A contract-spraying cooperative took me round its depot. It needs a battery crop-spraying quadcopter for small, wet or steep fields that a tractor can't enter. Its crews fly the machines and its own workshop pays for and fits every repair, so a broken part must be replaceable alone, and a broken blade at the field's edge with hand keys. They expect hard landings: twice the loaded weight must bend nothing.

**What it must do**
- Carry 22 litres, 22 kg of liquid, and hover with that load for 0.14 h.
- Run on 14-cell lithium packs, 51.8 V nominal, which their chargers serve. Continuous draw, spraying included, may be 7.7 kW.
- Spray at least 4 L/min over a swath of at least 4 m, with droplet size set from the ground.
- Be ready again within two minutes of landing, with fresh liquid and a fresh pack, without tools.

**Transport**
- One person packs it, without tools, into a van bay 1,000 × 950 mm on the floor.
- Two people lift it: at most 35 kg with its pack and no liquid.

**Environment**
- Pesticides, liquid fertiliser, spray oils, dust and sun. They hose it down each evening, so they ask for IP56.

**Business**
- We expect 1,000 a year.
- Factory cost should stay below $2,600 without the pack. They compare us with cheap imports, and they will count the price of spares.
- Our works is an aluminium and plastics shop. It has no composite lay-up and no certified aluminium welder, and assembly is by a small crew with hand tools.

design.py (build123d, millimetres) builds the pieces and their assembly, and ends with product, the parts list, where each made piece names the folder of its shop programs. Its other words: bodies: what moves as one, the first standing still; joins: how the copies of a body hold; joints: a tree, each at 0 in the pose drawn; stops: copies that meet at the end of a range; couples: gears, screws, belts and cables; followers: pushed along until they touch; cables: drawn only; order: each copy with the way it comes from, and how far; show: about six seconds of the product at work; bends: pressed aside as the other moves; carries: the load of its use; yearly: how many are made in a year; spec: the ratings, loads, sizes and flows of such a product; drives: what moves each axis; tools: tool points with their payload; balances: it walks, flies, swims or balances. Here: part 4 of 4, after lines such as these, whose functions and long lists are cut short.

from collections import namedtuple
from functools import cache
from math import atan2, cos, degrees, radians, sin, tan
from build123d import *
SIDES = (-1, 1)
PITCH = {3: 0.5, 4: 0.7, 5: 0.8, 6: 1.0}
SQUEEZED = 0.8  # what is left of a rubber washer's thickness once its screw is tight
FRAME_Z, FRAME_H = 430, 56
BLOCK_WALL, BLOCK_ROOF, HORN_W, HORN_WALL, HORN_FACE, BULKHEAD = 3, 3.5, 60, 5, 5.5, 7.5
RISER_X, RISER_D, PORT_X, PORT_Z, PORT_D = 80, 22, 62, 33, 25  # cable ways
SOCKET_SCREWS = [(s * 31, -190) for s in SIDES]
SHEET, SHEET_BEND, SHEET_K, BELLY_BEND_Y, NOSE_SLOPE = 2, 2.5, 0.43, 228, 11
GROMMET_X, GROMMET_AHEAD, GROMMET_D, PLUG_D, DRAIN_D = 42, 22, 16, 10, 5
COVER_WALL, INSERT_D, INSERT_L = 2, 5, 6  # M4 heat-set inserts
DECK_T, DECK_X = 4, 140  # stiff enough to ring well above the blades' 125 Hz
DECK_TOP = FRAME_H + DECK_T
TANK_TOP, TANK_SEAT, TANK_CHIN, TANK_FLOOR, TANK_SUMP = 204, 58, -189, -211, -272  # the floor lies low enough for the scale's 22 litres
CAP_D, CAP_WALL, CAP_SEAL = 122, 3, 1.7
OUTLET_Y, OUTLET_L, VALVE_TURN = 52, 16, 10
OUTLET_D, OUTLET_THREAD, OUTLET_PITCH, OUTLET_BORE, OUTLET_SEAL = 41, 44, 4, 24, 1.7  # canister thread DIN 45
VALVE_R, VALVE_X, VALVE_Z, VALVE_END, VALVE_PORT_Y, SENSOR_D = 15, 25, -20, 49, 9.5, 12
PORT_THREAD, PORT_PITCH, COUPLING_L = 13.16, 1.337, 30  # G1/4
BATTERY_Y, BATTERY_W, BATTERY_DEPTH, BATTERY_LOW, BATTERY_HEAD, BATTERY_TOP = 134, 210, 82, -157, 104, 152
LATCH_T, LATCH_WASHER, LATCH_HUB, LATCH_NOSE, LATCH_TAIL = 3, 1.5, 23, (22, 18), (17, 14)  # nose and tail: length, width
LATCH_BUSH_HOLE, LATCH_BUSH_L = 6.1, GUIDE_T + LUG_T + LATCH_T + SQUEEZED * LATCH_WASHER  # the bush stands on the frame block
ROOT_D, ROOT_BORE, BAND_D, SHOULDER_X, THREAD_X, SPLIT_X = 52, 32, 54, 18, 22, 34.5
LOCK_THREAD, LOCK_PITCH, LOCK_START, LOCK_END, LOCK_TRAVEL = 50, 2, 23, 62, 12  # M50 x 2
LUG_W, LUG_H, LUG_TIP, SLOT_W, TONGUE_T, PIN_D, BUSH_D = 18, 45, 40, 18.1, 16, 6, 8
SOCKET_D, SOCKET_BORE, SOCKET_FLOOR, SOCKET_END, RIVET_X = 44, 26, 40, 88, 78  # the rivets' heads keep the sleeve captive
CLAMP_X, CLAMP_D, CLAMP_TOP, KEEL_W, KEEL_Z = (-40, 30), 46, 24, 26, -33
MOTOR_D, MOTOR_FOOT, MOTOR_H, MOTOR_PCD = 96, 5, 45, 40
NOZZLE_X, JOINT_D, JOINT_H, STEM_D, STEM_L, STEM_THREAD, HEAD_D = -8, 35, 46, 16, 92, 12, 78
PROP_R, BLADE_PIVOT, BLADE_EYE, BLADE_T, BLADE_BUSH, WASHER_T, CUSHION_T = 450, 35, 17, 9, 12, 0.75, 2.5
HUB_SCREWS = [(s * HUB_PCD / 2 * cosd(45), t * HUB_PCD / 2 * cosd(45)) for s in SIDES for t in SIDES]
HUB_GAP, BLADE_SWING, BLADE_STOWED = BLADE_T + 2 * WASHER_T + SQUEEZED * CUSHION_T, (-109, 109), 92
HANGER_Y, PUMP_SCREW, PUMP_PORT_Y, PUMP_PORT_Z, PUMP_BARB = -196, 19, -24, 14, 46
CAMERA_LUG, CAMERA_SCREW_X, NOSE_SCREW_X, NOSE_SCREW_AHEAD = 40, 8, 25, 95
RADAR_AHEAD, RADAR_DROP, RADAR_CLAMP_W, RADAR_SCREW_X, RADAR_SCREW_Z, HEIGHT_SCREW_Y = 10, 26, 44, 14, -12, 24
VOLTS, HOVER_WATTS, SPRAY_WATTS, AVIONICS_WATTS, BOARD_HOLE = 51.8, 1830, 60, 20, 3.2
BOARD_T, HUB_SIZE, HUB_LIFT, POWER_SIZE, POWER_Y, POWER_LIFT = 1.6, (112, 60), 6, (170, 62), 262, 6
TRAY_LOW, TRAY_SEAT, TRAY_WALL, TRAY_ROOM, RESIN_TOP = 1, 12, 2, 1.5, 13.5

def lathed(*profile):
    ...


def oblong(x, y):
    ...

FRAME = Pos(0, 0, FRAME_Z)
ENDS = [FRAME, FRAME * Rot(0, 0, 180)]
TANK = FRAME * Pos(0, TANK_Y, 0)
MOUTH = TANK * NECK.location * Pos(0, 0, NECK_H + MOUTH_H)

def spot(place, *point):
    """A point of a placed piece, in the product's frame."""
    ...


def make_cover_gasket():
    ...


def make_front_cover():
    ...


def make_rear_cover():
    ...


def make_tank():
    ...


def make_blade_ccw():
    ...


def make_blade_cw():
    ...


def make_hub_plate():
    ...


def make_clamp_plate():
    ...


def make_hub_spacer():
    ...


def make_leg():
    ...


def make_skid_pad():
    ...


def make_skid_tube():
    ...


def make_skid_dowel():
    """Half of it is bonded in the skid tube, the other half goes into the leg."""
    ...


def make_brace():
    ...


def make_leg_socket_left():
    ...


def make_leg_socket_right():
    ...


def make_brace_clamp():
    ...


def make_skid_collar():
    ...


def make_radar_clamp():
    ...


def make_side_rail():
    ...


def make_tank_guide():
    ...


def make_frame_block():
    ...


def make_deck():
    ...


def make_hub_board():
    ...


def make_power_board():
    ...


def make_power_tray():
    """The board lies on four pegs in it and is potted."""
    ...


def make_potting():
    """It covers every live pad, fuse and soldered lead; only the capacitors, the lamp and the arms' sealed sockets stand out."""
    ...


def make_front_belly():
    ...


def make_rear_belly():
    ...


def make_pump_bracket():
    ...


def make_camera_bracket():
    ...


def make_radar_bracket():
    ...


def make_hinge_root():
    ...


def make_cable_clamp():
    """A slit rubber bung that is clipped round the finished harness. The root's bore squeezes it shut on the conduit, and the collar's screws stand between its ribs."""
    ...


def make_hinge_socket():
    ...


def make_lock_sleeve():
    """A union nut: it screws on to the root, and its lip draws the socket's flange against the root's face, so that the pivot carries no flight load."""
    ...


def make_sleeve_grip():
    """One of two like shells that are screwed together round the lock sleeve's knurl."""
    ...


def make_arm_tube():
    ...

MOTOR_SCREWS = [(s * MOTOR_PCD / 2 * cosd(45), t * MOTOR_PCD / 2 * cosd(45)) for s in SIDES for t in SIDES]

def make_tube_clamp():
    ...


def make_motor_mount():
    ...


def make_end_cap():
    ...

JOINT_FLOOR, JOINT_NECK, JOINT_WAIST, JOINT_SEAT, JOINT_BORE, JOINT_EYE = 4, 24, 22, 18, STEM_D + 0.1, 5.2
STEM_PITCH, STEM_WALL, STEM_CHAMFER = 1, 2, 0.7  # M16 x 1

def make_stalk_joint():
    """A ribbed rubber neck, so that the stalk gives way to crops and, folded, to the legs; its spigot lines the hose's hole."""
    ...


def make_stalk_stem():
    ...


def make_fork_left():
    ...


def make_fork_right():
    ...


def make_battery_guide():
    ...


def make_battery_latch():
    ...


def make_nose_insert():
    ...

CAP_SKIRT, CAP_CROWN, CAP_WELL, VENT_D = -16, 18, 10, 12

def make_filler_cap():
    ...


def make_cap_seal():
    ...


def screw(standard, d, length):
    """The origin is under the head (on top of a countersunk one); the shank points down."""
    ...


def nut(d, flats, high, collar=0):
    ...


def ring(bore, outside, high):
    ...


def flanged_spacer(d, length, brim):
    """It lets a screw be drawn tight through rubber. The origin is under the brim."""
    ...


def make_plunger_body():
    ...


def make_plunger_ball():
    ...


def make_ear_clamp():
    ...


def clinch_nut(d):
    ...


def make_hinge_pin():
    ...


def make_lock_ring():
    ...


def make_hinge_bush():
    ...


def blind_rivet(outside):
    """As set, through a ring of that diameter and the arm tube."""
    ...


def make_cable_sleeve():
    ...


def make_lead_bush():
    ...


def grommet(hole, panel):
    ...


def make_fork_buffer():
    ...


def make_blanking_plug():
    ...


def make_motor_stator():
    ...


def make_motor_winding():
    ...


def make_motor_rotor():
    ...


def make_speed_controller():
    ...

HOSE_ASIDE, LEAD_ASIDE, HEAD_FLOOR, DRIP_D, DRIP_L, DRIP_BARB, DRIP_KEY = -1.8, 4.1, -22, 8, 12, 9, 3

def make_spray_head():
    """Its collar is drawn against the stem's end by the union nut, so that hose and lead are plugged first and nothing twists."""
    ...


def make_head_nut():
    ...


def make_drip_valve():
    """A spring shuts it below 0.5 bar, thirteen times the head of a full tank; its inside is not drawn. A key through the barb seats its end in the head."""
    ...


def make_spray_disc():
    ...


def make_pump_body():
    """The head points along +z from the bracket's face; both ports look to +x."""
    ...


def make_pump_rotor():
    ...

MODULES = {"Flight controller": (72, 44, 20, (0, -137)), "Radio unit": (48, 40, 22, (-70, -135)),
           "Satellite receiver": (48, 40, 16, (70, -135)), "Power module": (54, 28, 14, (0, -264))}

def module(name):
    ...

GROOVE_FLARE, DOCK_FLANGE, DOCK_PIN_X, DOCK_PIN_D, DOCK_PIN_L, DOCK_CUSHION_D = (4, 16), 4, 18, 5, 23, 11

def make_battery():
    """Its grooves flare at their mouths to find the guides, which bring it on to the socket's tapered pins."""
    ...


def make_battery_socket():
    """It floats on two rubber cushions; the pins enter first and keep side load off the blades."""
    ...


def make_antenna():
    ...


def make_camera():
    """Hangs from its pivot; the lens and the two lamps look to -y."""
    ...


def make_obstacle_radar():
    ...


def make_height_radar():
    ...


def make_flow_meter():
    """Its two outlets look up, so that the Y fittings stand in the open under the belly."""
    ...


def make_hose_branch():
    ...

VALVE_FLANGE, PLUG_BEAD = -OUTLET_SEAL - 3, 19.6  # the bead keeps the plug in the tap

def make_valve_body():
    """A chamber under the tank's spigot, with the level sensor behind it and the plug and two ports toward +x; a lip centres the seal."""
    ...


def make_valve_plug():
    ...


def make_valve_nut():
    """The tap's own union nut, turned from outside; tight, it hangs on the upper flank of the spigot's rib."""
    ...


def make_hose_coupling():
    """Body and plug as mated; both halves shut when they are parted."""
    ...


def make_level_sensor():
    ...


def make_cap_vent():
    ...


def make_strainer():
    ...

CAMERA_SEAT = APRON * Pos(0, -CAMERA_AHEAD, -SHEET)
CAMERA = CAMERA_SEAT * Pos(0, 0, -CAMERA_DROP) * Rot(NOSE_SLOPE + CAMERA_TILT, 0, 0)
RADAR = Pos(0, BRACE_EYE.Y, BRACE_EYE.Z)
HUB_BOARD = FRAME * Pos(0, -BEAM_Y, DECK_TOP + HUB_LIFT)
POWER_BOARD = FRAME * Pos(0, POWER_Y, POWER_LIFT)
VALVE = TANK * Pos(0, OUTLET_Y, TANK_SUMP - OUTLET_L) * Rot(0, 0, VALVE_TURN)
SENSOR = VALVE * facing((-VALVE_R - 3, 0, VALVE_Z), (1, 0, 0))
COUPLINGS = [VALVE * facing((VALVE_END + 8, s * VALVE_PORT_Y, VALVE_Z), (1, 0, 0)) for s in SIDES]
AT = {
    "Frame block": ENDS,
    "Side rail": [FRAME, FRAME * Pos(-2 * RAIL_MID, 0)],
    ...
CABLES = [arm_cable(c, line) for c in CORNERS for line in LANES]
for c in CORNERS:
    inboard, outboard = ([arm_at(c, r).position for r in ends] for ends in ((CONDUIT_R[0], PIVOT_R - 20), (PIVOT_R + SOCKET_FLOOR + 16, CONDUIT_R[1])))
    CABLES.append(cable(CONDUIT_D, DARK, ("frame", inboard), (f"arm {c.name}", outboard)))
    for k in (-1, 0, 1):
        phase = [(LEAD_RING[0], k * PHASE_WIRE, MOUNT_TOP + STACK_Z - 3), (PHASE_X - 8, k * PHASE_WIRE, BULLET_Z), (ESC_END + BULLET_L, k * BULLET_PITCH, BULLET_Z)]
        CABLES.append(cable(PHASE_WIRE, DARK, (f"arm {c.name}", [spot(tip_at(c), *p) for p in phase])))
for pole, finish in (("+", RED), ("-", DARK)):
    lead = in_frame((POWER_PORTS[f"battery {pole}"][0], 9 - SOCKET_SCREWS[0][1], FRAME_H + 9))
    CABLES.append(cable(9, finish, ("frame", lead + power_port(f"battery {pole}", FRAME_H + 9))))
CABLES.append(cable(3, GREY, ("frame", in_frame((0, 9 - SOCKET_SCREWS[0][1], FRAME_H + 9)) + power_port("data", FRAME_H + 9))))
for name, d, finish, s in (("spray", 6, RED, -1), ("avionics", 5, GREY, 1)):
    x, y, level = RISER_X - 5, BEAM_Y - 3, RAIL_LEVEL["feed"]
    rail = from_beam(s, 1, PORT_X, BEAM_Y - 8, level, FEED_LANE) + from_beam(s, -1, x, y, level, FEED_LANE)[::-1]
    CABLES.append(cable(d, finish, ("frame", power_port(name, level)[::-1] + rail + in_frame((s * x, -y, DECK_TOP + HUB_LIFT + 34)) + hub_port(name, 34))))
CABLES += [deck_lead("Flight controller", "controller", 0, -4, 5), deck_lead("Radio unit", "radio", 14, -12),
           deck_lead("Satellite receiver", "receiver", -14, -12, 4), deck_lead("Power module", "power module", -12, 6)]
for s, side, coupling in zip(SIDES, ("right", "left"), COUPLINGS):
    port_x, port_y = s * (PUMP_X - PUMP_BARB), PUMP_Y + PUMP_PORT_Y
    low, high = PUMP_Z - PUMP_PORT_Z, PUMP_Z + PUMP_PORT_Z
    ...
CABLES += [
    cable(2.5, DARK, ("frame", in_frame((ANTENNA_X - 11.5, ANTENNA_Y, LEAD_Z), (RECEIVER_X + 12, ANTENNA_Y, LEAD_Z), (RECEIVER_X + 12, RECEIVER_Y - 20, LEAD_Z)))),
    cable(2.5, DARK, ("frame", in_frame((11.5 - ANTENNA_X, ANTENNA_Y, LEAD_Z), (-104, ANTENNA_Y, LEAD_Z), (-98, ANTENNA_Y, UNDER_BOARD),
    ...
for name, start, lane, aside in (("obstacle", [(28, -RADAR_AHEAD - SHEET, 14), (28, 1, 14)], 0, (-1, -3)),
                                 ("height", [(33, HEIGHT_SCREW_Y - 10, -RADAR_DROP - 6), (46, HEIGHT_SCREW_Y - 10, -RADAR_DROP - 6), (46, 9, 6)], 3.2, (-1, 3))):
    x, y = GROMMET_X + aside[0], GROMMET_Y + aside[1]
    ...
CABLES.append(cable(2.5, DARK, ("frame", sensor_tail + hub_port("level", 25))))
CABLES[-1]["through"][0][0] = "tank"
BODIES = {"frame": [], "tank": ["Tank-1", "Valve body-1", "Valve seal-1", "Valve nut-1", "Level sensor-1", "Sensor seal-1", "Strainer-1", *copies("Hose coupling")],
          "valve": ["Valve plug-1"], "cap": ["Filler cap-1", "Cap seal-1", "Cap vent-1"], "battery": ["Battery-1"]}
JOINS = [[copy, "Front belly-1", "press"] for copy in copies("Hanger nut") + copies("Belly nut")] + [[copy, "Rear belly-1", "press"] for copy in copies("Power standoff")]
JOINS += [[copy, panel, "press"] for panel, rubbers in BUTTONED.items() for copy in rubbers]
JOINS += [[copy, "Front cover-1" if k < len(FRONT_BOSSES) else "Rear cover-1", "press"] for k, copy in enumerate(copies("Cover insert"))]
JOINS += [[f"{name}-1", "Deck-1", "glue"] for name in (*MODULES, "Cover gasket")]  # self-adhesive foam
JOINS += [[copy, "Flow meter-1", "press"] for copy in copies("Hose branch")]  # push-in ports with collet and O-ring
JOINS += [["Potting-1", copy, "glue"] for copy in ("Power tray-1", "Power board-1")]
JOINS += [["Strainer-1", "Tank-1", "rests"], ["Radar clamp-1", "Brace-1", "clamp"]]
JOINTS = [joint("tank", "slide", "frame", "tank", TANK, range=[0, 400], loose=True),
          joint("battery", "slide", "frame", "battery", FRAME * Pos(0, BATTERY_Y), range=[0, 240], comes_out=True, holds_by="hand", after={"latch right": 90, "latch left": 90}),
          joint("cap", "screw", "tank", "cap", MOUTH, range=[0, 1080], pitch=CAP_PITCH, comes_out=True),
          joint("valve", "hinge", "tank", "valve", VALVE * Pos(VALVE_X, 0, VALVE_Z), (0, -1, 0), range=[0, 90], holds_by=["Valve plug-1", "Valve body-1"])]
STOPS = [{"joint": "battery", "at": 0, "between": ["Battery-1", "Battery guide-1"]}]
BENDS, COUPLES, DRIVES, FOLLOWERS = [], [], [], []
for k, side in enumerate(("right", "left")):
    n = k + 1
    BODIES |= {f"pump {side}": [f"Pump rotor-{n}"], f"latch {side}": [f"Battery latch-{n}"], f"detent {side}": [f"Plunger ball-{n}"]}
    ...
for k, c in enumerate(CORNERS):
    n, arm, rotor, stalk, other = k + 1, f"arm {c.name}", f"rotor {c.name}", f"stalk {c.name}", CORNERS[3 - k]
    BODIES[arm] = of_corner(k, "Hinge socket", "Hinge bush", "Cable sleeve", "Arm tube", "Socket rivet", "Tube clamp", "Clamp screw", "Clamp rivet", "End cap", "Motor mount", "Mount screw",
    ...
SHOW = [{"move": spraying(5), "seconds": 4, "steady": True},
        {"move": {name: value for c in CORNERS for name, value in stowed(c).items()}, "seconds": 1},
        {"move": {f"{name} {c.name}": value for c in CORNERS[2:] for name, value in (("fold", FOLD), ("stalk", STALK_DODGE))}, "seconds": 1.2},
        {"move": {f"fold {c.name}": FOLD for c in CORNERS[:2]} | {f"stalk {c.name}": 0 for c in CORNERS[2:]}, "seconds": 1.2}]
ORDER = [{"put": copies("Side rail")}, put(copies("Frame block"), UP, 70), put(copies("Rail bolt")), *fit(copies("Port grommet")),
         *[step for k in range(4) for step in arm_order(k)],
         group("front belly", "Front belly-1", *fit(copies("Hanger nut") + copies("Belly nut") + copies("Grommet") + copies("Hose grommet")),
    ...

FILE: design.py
# ---------------------------------------------------------------- materials and bought units
YELLOW, WHITE, BLACK, RUBBER = "#f7ee1c plastic", "#f0f0ee plastic", "#1d1d1d plastic", "black rubber"
ANODISED, POWDER, STEEL, DARK_STEEL = "#1c1c1c anodised", "#1d1d1d paint", "stainless steel", "blackened steel"
MOTOR = "brushless outrunner motor 96 x 45, stator 84 x 20, 100 rpm/V, 51.8 V 4500 W peak, with two sealed 6001 bearings"
NOZZLE = "centrifugal spray nozzle with union nut, lead socket, brushless motor and driver, 51.8 V 60 W"
PUMP = "self-priming impeller pump with brushless motor and driver, 51.8 V 60 W, 2.5 L/min, 3 bar"
TAP = "plug valve with DIN 45 union nut, two G1/4 outlets and an M12 sensor port"
PLUNGER = "press-fit spring ball plunger 5 x 6, stainless, 6 N"
CAMERA_UNIT = "pilot's camera with two LED lamps, 12 V 3 W"


def made(folder, material, finish, **more):
    return {"folder": folder, "material": material, "finish": finish, **more}


def standard(name, finish=STEEL, material="stainless steel 304"):
    """Spray reaches every fastener, so the black ones are A2 stainless too."""
    return {"bought": name, "finish": finish, "material": material}


def unit(name, grams, finish, **more):
    return {"bought": name, "grams": grams, "finish": finish, **more}


def thread(male, d, start, end, pitch=None):
    return {"male": male, "d": d, "pitch": pitch or PITCH[d], "from": list(start), "to": list(end)}


if __name__ == "__main__":
    assembly = Compound(children=[
        *[p * make_frame_block() for p in AT["Frame block"]],  # Frame block
        *[p * make_side_rail() for p in AT["Side rail"]],  # Side rail
        FRAME * Pos(0, 0, -SHEET) * make_front_belly(),  # Front belly-1
        ENDS[1] * Pos(0, 0, -SHEET) * make_rear_belly(),  # Rear belly-1
        FRAME * Pos(0, 0, FRAME_H) * make_deck(),  # Deck-1
        FRAME * Pos(0, 0, DECK_TOP) * make_cover_gasket(),  # Cover gasket-1
        FRAME * make_front_cover(),  # Front cover-1
        FRAME * make_rear_cover(),  # Rear cover-1
        FRAME * make_nose_insert(),  # Nose insert-1
        HUB_BOARD * make_hub_board(),  # Hub board-1
        POWER_BOARD * make_power_board(),  # Power board-1
        FRAME * Pos(0, POWER_Y) * make_power_tray(),  # Power tray-1
        FRAME * Pos(0, POWER_Y) * make_potting(),  # Potting-1
        *[p * make_fork_left() for p in AT["Fork left"]],  # Fork left
        *[p * make_fork_right() for p in AT["Fork right"]],  # Fork right
        *[p * make_tank_guide() for p in AT["Tank guide"]],  # Tank guide
        *[p * make_battery_guide() for p in AT["Battery guide"]],  # Battery guide
        *[p * make_battery_latch() for p in AT["Battery latch"]],  # Battery latch
        TANK * make_tank(),  # Tank-1
        MOUTH * make_filler_cap(),  # Filler cap-1
        MOUTH * Pos(0, 0, CAP_SEAL - SHEET) * make_cap_seal(),  # Cap seal-1
        *[p * make_leg_socket_left() for p in AT["Leg socket left"]],  # Leg socket left
        *[p * make_leg_socket_right() for p in AT["Leg socket right"]],  # Leg socket right
        *[p * make_leg() for p in AT["Leg"]],  # Leg
        *[p * make_skid_pad() for p in AT["Skid pad"]],  # Skid pad
        *[p * make_skid_tube() for p in AT["Skid tube"]],  # Skid tube
        *[p * make_skid_dowel() for p in AT["Skid dowel"]],  # Skid dowel
        *[p * make_skid_collar() for p in AT["Skid collar"]],  # Skid collar
        *[p * make_brace() for p in AT["Brace"]],  # Brace
        *[p * make_brace_clamp() for p in AT["Brace clamp"]],  # Brace clamp
        RADAR * Rot(0, 90, 0) * make_radar_clamp(),  # Radar clamp-1
        RADAR * Pos(0, 0, -RADAR_DROP) * make_radar_bracket(),  # Radar bracket-1
        *[p * make_pump_bracket() for p in AT["Pump bracket"]],  # Pump bracket
        CAMERA_SEAT * Rot(180, 0, 90) * make_camera_bracket(),  # Camera bracket-1
        *[p * make_hinge_root() for p in AT["Hinge root"]],  # Hinge root
        *[p * make_cable_clamp() for p in AT["Cable clamp"]],  # Cable clamp
        *[p * make_hinge_socket() for p in AT["Hinge socket"]],  # Hinge socket
        *[p * make_lock_sleeve() for p in AT["Lock sleeve"]],  # Lock sleeve
        *[p * make_lock_ring() for p in AT["Lock ring"]],  # Lock ring
        *[p * make_sleeve_grip() for p in AT["Sleeve grip"]],  # Sleeve grip
        *[p * make_arm_tube() for p in AT["Arm tube"]],  # Arm tube
        *[p * make_tube_clamp() for p in AT["Tube clamp"]],  # Tube clamp
        *[p * make_end_cap() for p in AT["End cap"]],  # End cap
        *[p * make_motor_mount() for p in AT["Motor mount"]],  # Motor mount
        *[p * make_hub_plate() for p in AT["Hub plate"]],  # Hub plate
        *[p * make_hub_spacer() for p in AT["Hub spacer"]],  # Hub spacer
        *[p * make_clamp_plate() for p in AT["Clamp plate"]],  # Clamp plate
        *[p * make_blade_ccw() for p in AT["Blade CCW"]],  # Blade CCW
        *[p * make_blade_cw() for p in AT["Blade CW"]],  # Blade CW
        *[p * make_stalk_joint() for p in AT["Stalk joint"]],  # Stalk joint
        *[p * make_stalk_stem() for p in AT["Stalk stem"]],  # Stalk stem
        *[p * clinch_nut(4) for p in AT["Hanger nut"]],  # Hanger nut
        *[p * clinch_nut(3) for p in AT["Belly nut"]],  # Belly nut
        *[p * ring(3, 4.2, TRAY_SEAT + SHEET) for p in AT["Power standoff"]],  # Power standoff
        *[p * lathed(*oblong((2, INSERT_D / 2), (-INSERT_L, 0))) for p in AT["Cover insert"]],  # Cover insert
        *[p * nut(4, 7, 3.2, 5) for p in AT["Leg nut"]],  # Leg nut
        *[p * nut(4, 7, 3.2, 5) for p in AT["Brace nut"]],  # Brace nut
        *[p * nut(5, 8, 4.7, 6.2) for p in AT["Hinge nut"]],  # Hinge nut
        *[p * ring(6, 12, LATCH_WASHER) for p in AT["Latch washer"]],  # Latch washer
        *[p * flanged_spacer(4, LATCH_BUSH_L, 12) for p in AT["Latch bush"]],  # Latch bush
        *[p * flanged_spacer(3, SQUEEZED * JOINT_FLOOR, 9) for p in AT["Stalk bush"]],  # Stalk bush
        *[p * flanged_spacer(4, DOCK_FLANGE + 0.2, 15) for p in AT["Socket bush"]],  # Socket bush
        *[p * ring(6, DOCK_CUSHION_D, DOCK_FLANGE + 1) for p in AT["Socket cushion"]],  # Socket cushion
        *[p * make_plunger_body() for p in AT["Plunger body"]],  # Plunger body
        *[p * make_plunger_ball() for p in AT["Plunger ball"]],  # Plunger ball
        *[p * make_ear_clamp() for p in AT["Ear clamp"]],  # Ear clamp
        *[p * make_hinge_pin() for p in AT["Hinge pin"]],  # Hinge pin
        *[p * make_hinge_bush() for p in AT["Hinge bush"]],  # Hinge bush
        *[p * blind_rivet(SOCKET_D) for p in AT["Socket rivet"]],  # Socket rivet
        *[p * blind_rivet(CLAMP_D) for p in AT["Clamp rivet"]],  # Clamp rivet
        *[p * ring(5.1, BLADE_BUSH, HUB_GAP) for p in AT["Blade bush"]],  # Blade bush
        *[p * ring(BLADE_BUSH + 0.1, 28, WASHER_T) for p in AT["Blade washer"]],  # Blade washer
        *[p * ring(BLADE_BUSH + 0.1, 24, CUSHION_T) for p in AT["Blade cushion"]],  # Blade cushion
        *[p * ring(3.2, 6, HUB_LIFT) for p in AT["Board spacer"]],  # Board spacer
        *[p * grommet(GROMMET_D, SHEET) for p in AT["Grommet"]],  # Grommet
        *[p * grommet(PORT_D, SHEET) for p in AT["Hose grommet"]],  # Hose grommet
        *[p * grommet(RISER_D, DECK_T) for p in AT["Riser grommet"]],  # Riser grommet
        *[p * grommet(PORT_D, BLOCK_WALL + 1) for p in AT["Port grommet"]],  # Port grommet
        *[p * make_blanking_plug() for p in AT["Blanking plug"]],  # Blanking plug
        *[p * make_cable_sleeve() for p in AT["Cable sleeve"]],  # Cable sleeve
        *[p * make_lead_bush() for p in AT["Lead bush"]],  # Lead bush
        *[p * make_fork_buffer() for p in AT["Fork buffer"]],  # Fork buffer
        *[p * make_motor_stator() for p in AT["Motor stator"]],  # Motor stator
        *[p * make_motor_winding() for p in AT["Motor winding"]],  # Motor winding
        *[p * ring(12, 28, 8) for p in AT["Motor bearing"]],  # Motor bearing
        *[p * make_motor_rotor() for p in AT["Motor rotor"]],  # Motor rotor
        *[p * make_speed_controller() for p in AT["Speed controller"]],  # Speed controller
        *[p * make_spray_head() for p in AT["Spray head"]],  # Spray head
        *[p * make_head_nut() for p in AT["Head nut"]],  # Head nut
        *[p * make_drip_valve() for p in AT["Drip valve"]],  # Drip valve
        *[p * make_spray_disc() for p in AT["Spray disc"]],  # Spray disc
        *[p * make_pump_body() for p in AT["Pump body"]],  # Pump body
        *[p * make_pump_rotor() for p in AT["Pump rotor"]],  # Pump rotor
        FRAME * make_flow_meter(),  # Flow meter-1
        *[p * make_hose_branch() for p in AT["Hose branch"]],  # Hose branch
        VALVE * make_valve_body(),  # Valve body-1
        VALVE * Pos(VALVE_X, 0, VALVE_Z) * make_valve_plug(),  # Valve plug-1
        VALVE * Pos(0, 0, -OUTLET_SEAL) * ring(OUTLET_BORE, OUTLET_D - 1, SHEET),  # Valve seal-1
        VALVE * make_valve_nut(),  # Valve nut-1
        *[p * make_hose_coupling() for p in AT["Hose coupling"]],  # Hose coupling
        SENSOR * make_level_sensor(),  # Level sensor-1
        SENSOR * Pos(0, 0, -OUTLET_SEAL) * ring(SENSOR_D, 19, SHEET),  # Sensor seal-1
        MOUTH * Pos(0, 0, CAP_WELL) * make_cap_vent(),  # Cap vent-1
        MOUTH * make_strainer(),  # Strainer-1
        FRAME * Pos(0, BATTERY_Y) * make_battery(),  # Battery-1
        FRAME * Pos(0, -SOCKET_SCREWS[0][1], FRAME_H) * make_battery_socket(),  # Battery socket-1
        FRAME * Pos(*MODULES["Flight controller"][3], DECK_TOP) * module("Flight controller"),  # Flight controller-1
        FRAME * Pos(*MODULES["Radio unit"][3], DECK_TOP) * module("Radio unit"),  # Radio unit-1
        FRAME * Pos(*MODULES["Satellite receiver"][3], DECK_TOP) * module("Satellite receiver"),  # Satellite receiver-1
        FRAME * Pos(*MODULES["Power module"][3], DECK_TOP) * module("Power module"),  # Power module-1
        *[p * make_antenna() for p in AT["Antenna"]],  # Antenna
        CAMERA * make_camera(),  # Camera-1
        *[p * lathed((0, 0), (8, 0), (8, 1.5), (5, 3), (0, 3.5)) for p in AT["Lamp lens"]],  # Lamp lens
        RADAR * Pos(0, -RADAR_AHEAD - SHEET, RADAR_SCREW_Z) * Rot(90, 0, 0) * make_obstacle_radar(),  # Obstacle radar-1
        RADAR * Pos(0, HEIGHT_SCREW_Y, -RADAR_DROP) * Rot(0, 180, 0) * make_height_radar(),  # Height radar-1
        *[p * screw("ISO7380", 6, 14) for p in AT["Rail bolt"]],  # Rail bolt
        *[p * screw("ISO4762", 5, 18) for p in AT["Foot screw"]],  # Foot screw
        *[p * screw("ISO7380", 4, 10) for p in AT["Belly screw"]],  # Belly screw
        *[p * screw("ISO4762", 4, 35) for p in AT["Leg bolt"]],  # Leg bolt
        *[p * screw("ISO7380", 4, 12) for p in AT["Collar screw"]],  # Collar screw
        *[p * screw("ISO7380", 4, 30) for p in AT["Brace bolt"]],  # Brace bolt
        *[p * screw("ISO4762", 3, 25) for p in AT["Radar screw"]],  # Radar screw
        *[p * screw("ISO7380", 3, 8) for p in AT["Height radar screw"]],  # Height radar screw
        *[p * screw("ISO7380", 4, 10) for p in AT["Fork screw"]],  # Fork screw
        *[p * screw("ISO10642", 4, 16) for p in AT["Tank guide screw"]],  # Tank guide screw
        *[p * screw("ISO7380", 4, 10) for p in AT["Guide screw"]],  # Guide screw
        *[p * screw("ISO7380", 4, 20) for p in AT["Latch screw"]],  # Latch screw
        *[p * screw("ISO7380", 4, 12) for p in AT["Socket screw"]],  # Socket screw
        *[p * screw("ISO7380", 3, 8) for p in AT["Power board screw"]],  # Power board screw
        *[p * screw("ISO7380", 3, 8) for p in AT["Deck screw"]],  # Deck screw
        *[p * screw("ISO7380", 3, 16) for p in AT["Hub board screw"]],  # Hub board screw
        *[p * screw("ISO7380", 4, 10) for p in AT["Cover screw"]],  # Cover screw
        *[p * screw("TAPPING", 2.9, 13) for p in AT["Nose screw"]],  # Nose screw
        *[p * screw("ISO7380", 4, 8) for p in AT["Hanger screw"]],  # Hanger screw
        *[p * screw("ISO4762", 4, 10) for p in AT["Pump screw"]],  # Pump screw
        *[p * screw("ISO7380", 3, 8) for p in AT["Meter screw"]],  # Meter screw
        *[p * screw("ISO7380", 3, 8) for p in AT["Camera screw"]],  # Camera screw
        *[p * screw("ISO7380", 6, 12) for p in AT["Root screw"]],  # Root screw
        *[p * screw("ISO7380", 3, 12) for p in AT["Bung screw"]],  # Bung screw
        *[p * screw("TAPPING", 2.9, 13) for p in AT["Grip screw"]],  # Grip screw
        *[p * screw("ISO7380", 4, 25) for p in AT["Clamp screw"]],  # Clamp screw
        *[p * screw("ISO7380", 3, 8) for p in AT["Mount screw"]],  # Mount screw
        *[p * screw("ISO7380", 4, 10) for p in AT["Motor screw"]],  # Motor screw
        *[p * screw("ISO7380", 4, 30) for p in AT["Hub screw"]],  # Hub screw
        *[p * screw("ISO7380", 5, 25) for p in AT["Blade bolt"]],  # Blade bolt
        *[p * screw("ISO7380", 3, 10) for p in AT["Stalk screw"]],  # Stalk screw
    ])

product = {
    "name": "Crop-spraying quadcopter",
    "yearly": 1000,
    "pieces": {
        "Frame block": made("frame_block", "aluminium A380", POWDER),
        "Side rail": made("side_rail", "aluminium 6061-T6", ANODISED),
        "Front belly": made("front_belly", "aluminium 5052-H32", ANODISED),
        "Rear belly": made("rear_belly", "aluminium 5052-H32", ANODISED),
        "Deck": made("deck", "phenolic laminate", BLACK),
        "Cover gasket": made("cover_gasket", "foam", RUBBER),
        "Front cover": made("front_cover", "ASA", YELLOW),
        "Rear cover": made("rear_cover", "ASA", YELLOW),
        "Nose insert": made("nose_insert", "ASA", BLACK),
        "Hub board": made("hub_board", "FR4", "green plastic"),
        "Power board": made("power_board", "FR4", "green plastic"),
        "Power tray": made("power_tray", "ABS V0", BLACK),
        "Potting": unit("two-part clear polyurethane potting resin", 100, "clear", material="resin"),
        "Fork left": made("fork_left", "PA6-GF30", BLACK),
        "Fork right": made("fork_right", "PA6-GF30", BLACK),
        "Tank guide": made("tank_guide", "acetal (POM)", BLACK),
        "Battery guide": made("battery_guide", "PA6-GF30", BLACK),
        "Battery latch": made("battery_latch", "aluminium 5052-H32", ANODISED),
        "Tank": made("tank", "HDPE", WHITE,
            threads=[thread(True, OUTLET_THREAD, (0, OUTLET_Y, TANK_SUMP - OUTLET_L), (0, OUTLET_Y, TANK_SUMP - 3), OUTLET_PITCH)]),
        "Filler cap": made("filler_cap", "PP", BLACK),
        "Cap seal": made("cap_seal", "rubber EPDM", RUBBER),
        "Leg socket left": made("leg_socket_left", "aluminium A380", POWDER),
        "Leg socket right": made("leg_socket_right", "aluminium A380", POWDER),
        "Leg": made("leg", "aluminium 6061-T6", ANODISED),
        "Skid pad": made("skid_pad", "rubber EPDM", RUBBER),
        "Skid tube": made("skid_tube", "aluminium 6061-T6", ANODISED),
        "Skid dowel": made("skid_dowel", "aluminium 6061-T6", ANODISED),
        "Skid collar": made("skid_collar", "aluminium 6061-T6", ANODISED),
        "Brace": made("brace", "aluminium 6061-T6", ANODISED),
        "Brace clamp": made("brace_clamp", "aluminium 6061-T6", ANODISED),
        "Radar clamp": made("radar_clamp", "aluminium 6061-T6", ANODISED),
        "Radar bracket": made("radar_bracket", "aluminium 5052-H32", ANODISED),
        "Pump bracket": made("pump_bracket", "aluminium 5052-H32", ANODISED),
        "Camera bracket": made("camera_bracket", "aluminium 5052-H32", ANODISED),
        "Hinge root": made("hinge_root", "aluminium 6061-T6", ANODISED,
            threads=[thread(True, LOCK_THREAD, (THREAD_X, 0, 0), (SPLIT_X, 0, 0), LOCK_PITCH)]),
        "Cable clamp": made("cable_clamp", "rubber EPDM", RUBBER),
        "Hinge socket": made("hinge_socket", "aluminium 6061-T6", ANODISED),
        "Lock sleeve": made("lock_sleeve", "aluminium 6061-T6", ANODISED,
            threads=[thread(False, LOCK_THREAD, (LOCK_START, 0, 0), (SPLIT_X, 0, 0), LOCK_PITCH)]),
        "Sleeve grip": made("sleeve_grip", "PA6-GF30", BLACK),
        "Arm tube": made("arm_tube", "aluminium 6061-T6", ANODISED),
        "Tube clamp": made("tube_clamp", "aluminium 6061-T6", ANODISED),
        "End cap": made("end_cap", "PA6", BLACK),
        "Motor mount": made("motor_mount", "aluminium A380", POWDER),
        "Hub plate": made("hub_plate", "aluminium 6061-T6", ANODISED),
        "Hub spacer": made("hub_spacer", "aluminium 6061-T6", ANODISED),
        "Clamp plate": made("clamp_plate", "aluminium 6061-T6", ANODISED),
        "Blade CCW": made("blade_ccw", "PA6-GF30", BLACK),
        "Blade CW": made("blade_cw", "PA6-GF30", BLACK),
        "Stalk joint": made("stalk_joint", "rubber CR", RUBBER),
        "Stalk stem": made("stalk_stem", "aluminium 6061-T6", ANODISED,
            threads=[thread(True, STEM_D, (0, 0, -STEM_L), (0, 0, STEM_THREAD + 2 - STEM_L), STEM_PITCH)]),
        "Hanger nut": standard("CLINCH M4"),
        "Belly nut": standard("CLINCH M3"),
        "Power standoff": standard("STANDOFF M3x14"),
        "Cover insert": standard("INSERT M4x6", "brass", "brass C360"),
        "Leg nut": standard("ISO10511 M4"),
        "Brace nut": standard("ISO10511 M4"),
        "Hinge nut": standard("ISO7040 M5"),
        "Lock ring": standard("ORING 44x2", RUBBER, "rubber EPDM"),
        "Latch washer": unit("rubber friction washer 6 x 12 x 1.5", 0.2, RUBBER, material="rubber EPDM"),
        "Latch bush": unit("stainless flanged spacer 4.2 x 6 x 13.2", 2.3, DARK_STEEL, material="stainless steel 304"),
        "Stalk bush": unit("stainless flanged spacer 3.2 x 5 x 3.2", 0.7, DARK_STEEL, material="stainless steel 304"),
        "Socket bush": unit("stainless flanged spacer 4.2 x 6 x 4.2 with 15 mm flange", 1.8, STEEL, material="stainless steel 304"),
        "Socket cushion": unit("rubber bush 6 x 11 x 5", 0.4, RUBBER, material="rubber EPDM"),
        "Plunger body": unit(PLUNGER, 0.4, STEEL, material="stainless steel 304"),
        "Plunger ball": unit(PLUNGER, 0.3, STEEL, material="stainless steel 420"),
        "Ear clamp": unit("stainless one-ear hose clamp 22.6 x 7", 2.5, DARK_STEEL, material="stainless steel 304"),
        "Hinge pin": unit("shoulder screw ISO 7379 6 x 45, M5, stainless", 14, STEEL, material="stainless steel 304",
            threads=[thread(True, 5, (0, 0, 0.2 - LUG_H), (0, 0, -LUG_H - 9.5))]),
        "Hinge bush": unit("flanged polymer plain bush 6 x 8 x 8", 0.4, BLACK, material="acetal (POM)"),
        "Socket rivet": unit("blind rivet ISO 15977 4 x 8, black", 0.5, ANODISED, material="aluminium 5052-H32", set=True),
        "Clamp rivet": unit("blind rivet ISO 15977 4 x 8", 0.5, "aluminium", material="aluminium 5052-H32", set=True),
        "Blade bush": unit("stainless spacer sleeve 5.1 x 12 x 12.5", 9, STEEL, material="stainless steel 304"),
        "Blade washer": unit("PTFE friction washer 12.1 x 28 x 0.75", 0.8, BLACK, material="PTFE"),
        "Blade cushion": unit("rubber washer 12.1 x 24 x 2.5", 1, RUBBER, material="rubber EPDM"),
        "Board spacer": unit("nylon spacer 3.2 x 6 x 6", 0.2, WHITE, material="PA6"),
        "Grommet": unit("rubber grommet for a 16 mm hole", 1, RUBBER, material="rubber EPDM"),
        "Hose grommet": unit("rubber grommet for a 25 mm hole in 2 mm sheet", 1.4, RUBBER, material="rubber EPDM"),
        "Riser grommet": unit("rubber grommet for a 22 mm hole", 1.3, RUBBER, material="rubber EPDM"),
        "Port grommet": unit("rubber grommet for a 25 mm hole", 1.8, RUBBER, material="rubber EPDM"),
        "Blanking plug": unit("rubber blanking grommet for a 10 mm hole", 0.5, RUBBER, material="rubber EPDM"),
        "Cable sleeve": unit("nylon cable bush with rounded mouth for a 26 mm hole", 1.5, BLACK, material="PA6"),
        "Lead bush": unit("push-in nylon cable bush for a 13 mm hole", 0.2, BLACK, material="PA6"),
        "Fork buffer": unit("rubber stem buffer for an 8 mm hole", 0.7, RUBBER, material="rubber EPDM"),
        "Motor stator": unit(MOTOR, 385, BLACK,
            threads=[thread(False, 4, (x, y, 0), (x, y, 8)) for x, y in MOTOR_SCREWS]),
        "Motor winding": unit(MOTOR, 205, "copper"),
        "Motor bearing": unit(MOTOR, 21, STEEL),
        "Motor rotor": unit(MOTOR, 320, BLACK,
            threads=[thread(False, 4, (x, y, MOTOR_H), (x, y, MOTOR_H - 8)) for x, y in HUB_SCREWS]),
        "Speed controller": unit("potted brushless speed controller 14S 120 A with three bullet sockets", 120, BLACK),
        "Spray head": unit(NOZZLE, 250, BLACK,
            threads=[thread(False, DRIP_D, (0, HOSE_ASIDE, HEAD_FLOOR), (0, HOSE_ASIDE, HEAD_FLOOR - DRIP_L), 1)]),
        "Head nut": unit(NOZZLE, 10, BLACK,
            threads=[thread(False, STEM_D, (0, 0, 0), (0, 0, 1 - STEM_THREAD), STEM_PITCH)]),
        "Drip valve": unit("anti-drip check valve M8 x 1 with barb for 8 mm hose, opens at 0.5 bar", 4, STEEL, material="stainless steel 316",
            threads=[thread(True, DRIP_D, (0, 0, 0), (0, 0, -DRIP_L), 1)]),
        "Spray disc": unit(NOZZLE, 55, BLACK),
        "Pump body": unit(PUMP, 290, BLACK,
            threads=[thread(False, 4, (s * PUMP_SCREW, -s * PUMP_SCREW, 0), (s * PUMP_SCREW, -s * PUMP_SCREW, 10)) for s in SIDES]),
        "Pump rotor": unit(PUMP, 70, BLACK),
        "Flow meter": unit("two-channel flow meter 12 V 0.5 W", 120, BLACK),
        "Hose branch": unit("push-in Y fitting with 8 mm stem", 8, BLACK, material="acetal (POM)"),
        "Valve body": unit(TAP, 40, BLACK, material="PP",
            threads=[thread(False, SENSOR_D, (-VALVE_R - 3, 0, VALVE_Z), (5 - VALVE_R, 0, VALVE_Z), 1.5),
                     *[thread(False, PORT_THREAD, (VALVE_END + 8, s * VALVE_PORT_Y, VALVE_Z), (VALVE_END - 2, s * VALVE_PORT_Y, VALVE_Z), PORT_PITCH) for s in SIDES]]),
        "Valve plug": unit(TAP, 10, BLACK, material="acetal (POM)"),
        "Valve seal": unit("EPDM sealing washer 24 x 40 x 2", 2, RUBBER, material="rubber EPDM"),
        "Valve nut": unit(TAP, 12, BLACK, material="PP",
            threads=[thread(False, OUTLET_THREAD, (0, 0, OUTLET_L - 3), (0, 0, 0), OUTLET_PITCH)]),
        "Hose coupling": unit("dry-break quick coupling G1/4 with plug for 12 mm hose", 14, BLACK, material="PP",
            threads=[thread(True, PORT_THREAD, (0, 0, 0), (0, 0, -8), PORT_PITCH)]),
        "Level sensor": unit("optical level sensor M12 x 1.5 with plug, 12 V 0.2 W", 12, BLACK,
            threads=[thread(True, SENSOR_D, (0, 0, 0), (0, 0, 8), 1.5)]),
        "Sensor seal": unit("EPDM sealing washer M12", 0.5, RUBBER, material="rubber EPDM"),
        "Cap vent": unit("push-in rubber tank breather 12 mm", 3, RUBBER, material="rubber EPDM"),
        "Strainer": unit("filler strainer basket 84 mm, 50 mesh", 18, WHITE, material="PP"),
        "Battery": unit("lithium battery pack 14S 51.8 V 25 Ah with protection board, CAN gauge, thermistor, fuse and power switch", 10850, "#d4d4d2 plastic"),
        "Battery socket": unit("anti-spark blade connector 80 V 400 A peak with guide pins and data contacts", 60, BLACK),
        "Flight controller": unit("flight controller 5 V 3 W with damped gyros, compass and barometer", 90, BLACK),
        "Radio unit": unit("radio link unit 12 V 3 W", 60, BLACK),
        "Satellite receiver": unit("two-antenna satellite receiver 12 V 1.5 W", 45, BLACK),
        "Power module": unit("power module 60 V to 5 V 3 A", 40, BLACK),
        "Antenna": unit("helical satellite antenna with M5 stud", 25, BLACK,
            threads=[thread(True, 5, (0, 0, 0), (0, 0, -5.5))]),
        "Camera": unit(CAMERA_UNIT, 90, BLACK,
            threads=[thread(False, 3, (s * CAMERA_LUG / 2, 0, 0), (s * (CAMERA_LUG / 2 - 8), 0, 0)) for s in SIDES]),
        "Lamp lens": unit(CAMERA_UNIT, 1, WHITE),
        "Obstacle radar": unit("obstacle radar 24 GHz 12 V 2 W", 110, BLACK,
            threads=[thread(False, 3, (s * RADAR_SCREW_X, 0, 0), (s * RADAR_SCREW_X, 0, 10)) for s in SIDES]),
        "Height radar": unit("height radar 24 GHz 12 V 1.5 W", 70, BLACK,
            threads=[thread(False, 3, (s * RADAR_SCREW_X, 0, 0), (s * RADAR_SCREW_X, 0, 8)) for s in SIDES]),
        "Rail bolt": standard("ISO7380 M6x14", DARK_STEEL),
        "Foot screw": standard("ISO4762 M5x18", DARK_STEEL),
        "Belly screw": standard("ISO7380 M4x10"),
        "Leg bolt": standard("ISO4762 M4x35", DARK_STEEL),
        "Collar screw": standard("ISO7380 M4x12", DARK_STEEL),
        "Brace bolt": standard("ISO7380 M4x30"),
        "Radar screw": standard("ISO4762 M3x25"),
        "Height radar screw": standard("ISO7380 M3x8"),
        "Fork screw": standard("ISO7380 M4x10"),
        "Tank guide screw": standard("ISO10642 M4x16"),
        "Guide screw": standard("ISO7380 M4x10", DARK_STEEL),
        "Latch screw": standard("ISO7380 M4x20", DARK_STEEL),
        "Socket screw": standard("ISO7380 M4x12"),
        "Power board screw": standard("ISO7380 M3x8"),
        "Deck screw": standard("ISO7380 M3x8"),
        "Hub board screw": standard("ISO7380 M3x16"),
        "Cover screw": standard("ISO7380 M4x10"),
        "Nose screw": standard("TAPPING 2.9x13"),
        "Hanger screw": standard("ISO7380 M4x8"),
        "Pump screw": standard("ISO4762 M4x10"),
        "Meter screw": standard("ISO7380 M3x8"),
        "Camera screw": standard("ISO7380 M3x8"),
        "Root screw": standard("ISO7380 M6x12"),
        "Bung screw": standard("ISO7380 M3x12"),
        "Grip screw": standard("TAPPING 2.9x13"),
        "Clamp screw": standard("ISO7380 M4x25", DARK_STEEL),
        "Mount screw": standard("ISO7380 M3x8", DARK_STEEL),
        "Motor screw": standard("ISO7380 M4x10"),
        "Hub screw": standard("ISO7380 M4x30", DARK_STEEL),
        "Blade bolt": standard("ISO7380 M5x25"),
        "Stalk screw": standard("ISO7380 M3x10", DARK_STEEL),
    },
    "bodies": BODIES,
    "joins": JOINS,
    "joints": JOINTS,

    "stops": STOPS,
    "couples": COUPLES,
    "followers": FOLLOWERS,
    "bends": BENDS,
    "drives": DRIVES,
    # Supply rails
    #   51.8 V (60.9 V full), 149 A hovering at 53 kg, 355 A peak: battery (own switch and fuse) > blade socket > two 25 mm2 leads > power board
    #   51.8 V spray, 7 A, 14 A peak: power board > 20 A fuse > right rail > hub board > a 3.15 A fuse for each pump and nozzle
    #   51.8 V avionics, 0.4 A: power board > 5 A fuse > left rail > hub board > power module, and through a 1 A fuse the converters
    #   12 V, 1 A: three short-proof converters on the hub board > radio, receiver, radars, camera, flow meter and level sensor
    #   5 V, 0.6 A: power module > hub board > flight controller
    # Loads
    #   rotor motors: 120 A controller in each mount; a pair of 6 mm2 wires from sealed sockets on the power board, a signal lead from the hub board.
    #     The controller's current limit and the battery's fuse guard them; a fuse of their own would stop a rotor in flight
    #   spray discs and pumps: built-in drivers; one lead each from the hub board with supply, pulse and ground
    #   battery gauge (current, charge, cells, temperature): CAN pair from the blade socket, by the power board and the avionics' feed
    #   sensors: one lead each to the hub board. There is no stop button: the pilot disarms by radio or pulls the battery
    "cables": CABLES,
    "order": ORDER,
    "show": SHOW,
    "balances": True,
    "tools": [{"on": "Tank-1", "at": spot(TANK, 0, 0, 0), "payload_kg": 22}],
    "carries": [{"on": ["Tank-1"], "newtons": 216}],
    # IP56: the avionics lie in a gasketed room, the power board is potted under a drained fairing, and the drives are sealed units
    "spec": {"grams": 32700, "volts": VOLTS, "watts": 4 * HOVER_WATTS + 6 * SPRAY_WATTS + AVIONICS_WATTS, "run_hours": 0.14, "ip": 56,
             "flows": [{"of": "water", "bar": 0.05, "in": spot(VALVE, 0, 0, VALVE_FLANGE), "out": spot(COUPLINGS[0], 0, 0, COUPLING_L - 2),
                        "open": {"valve": 0}, "shut": {"valve": 90}, "bore": 6}]},
}
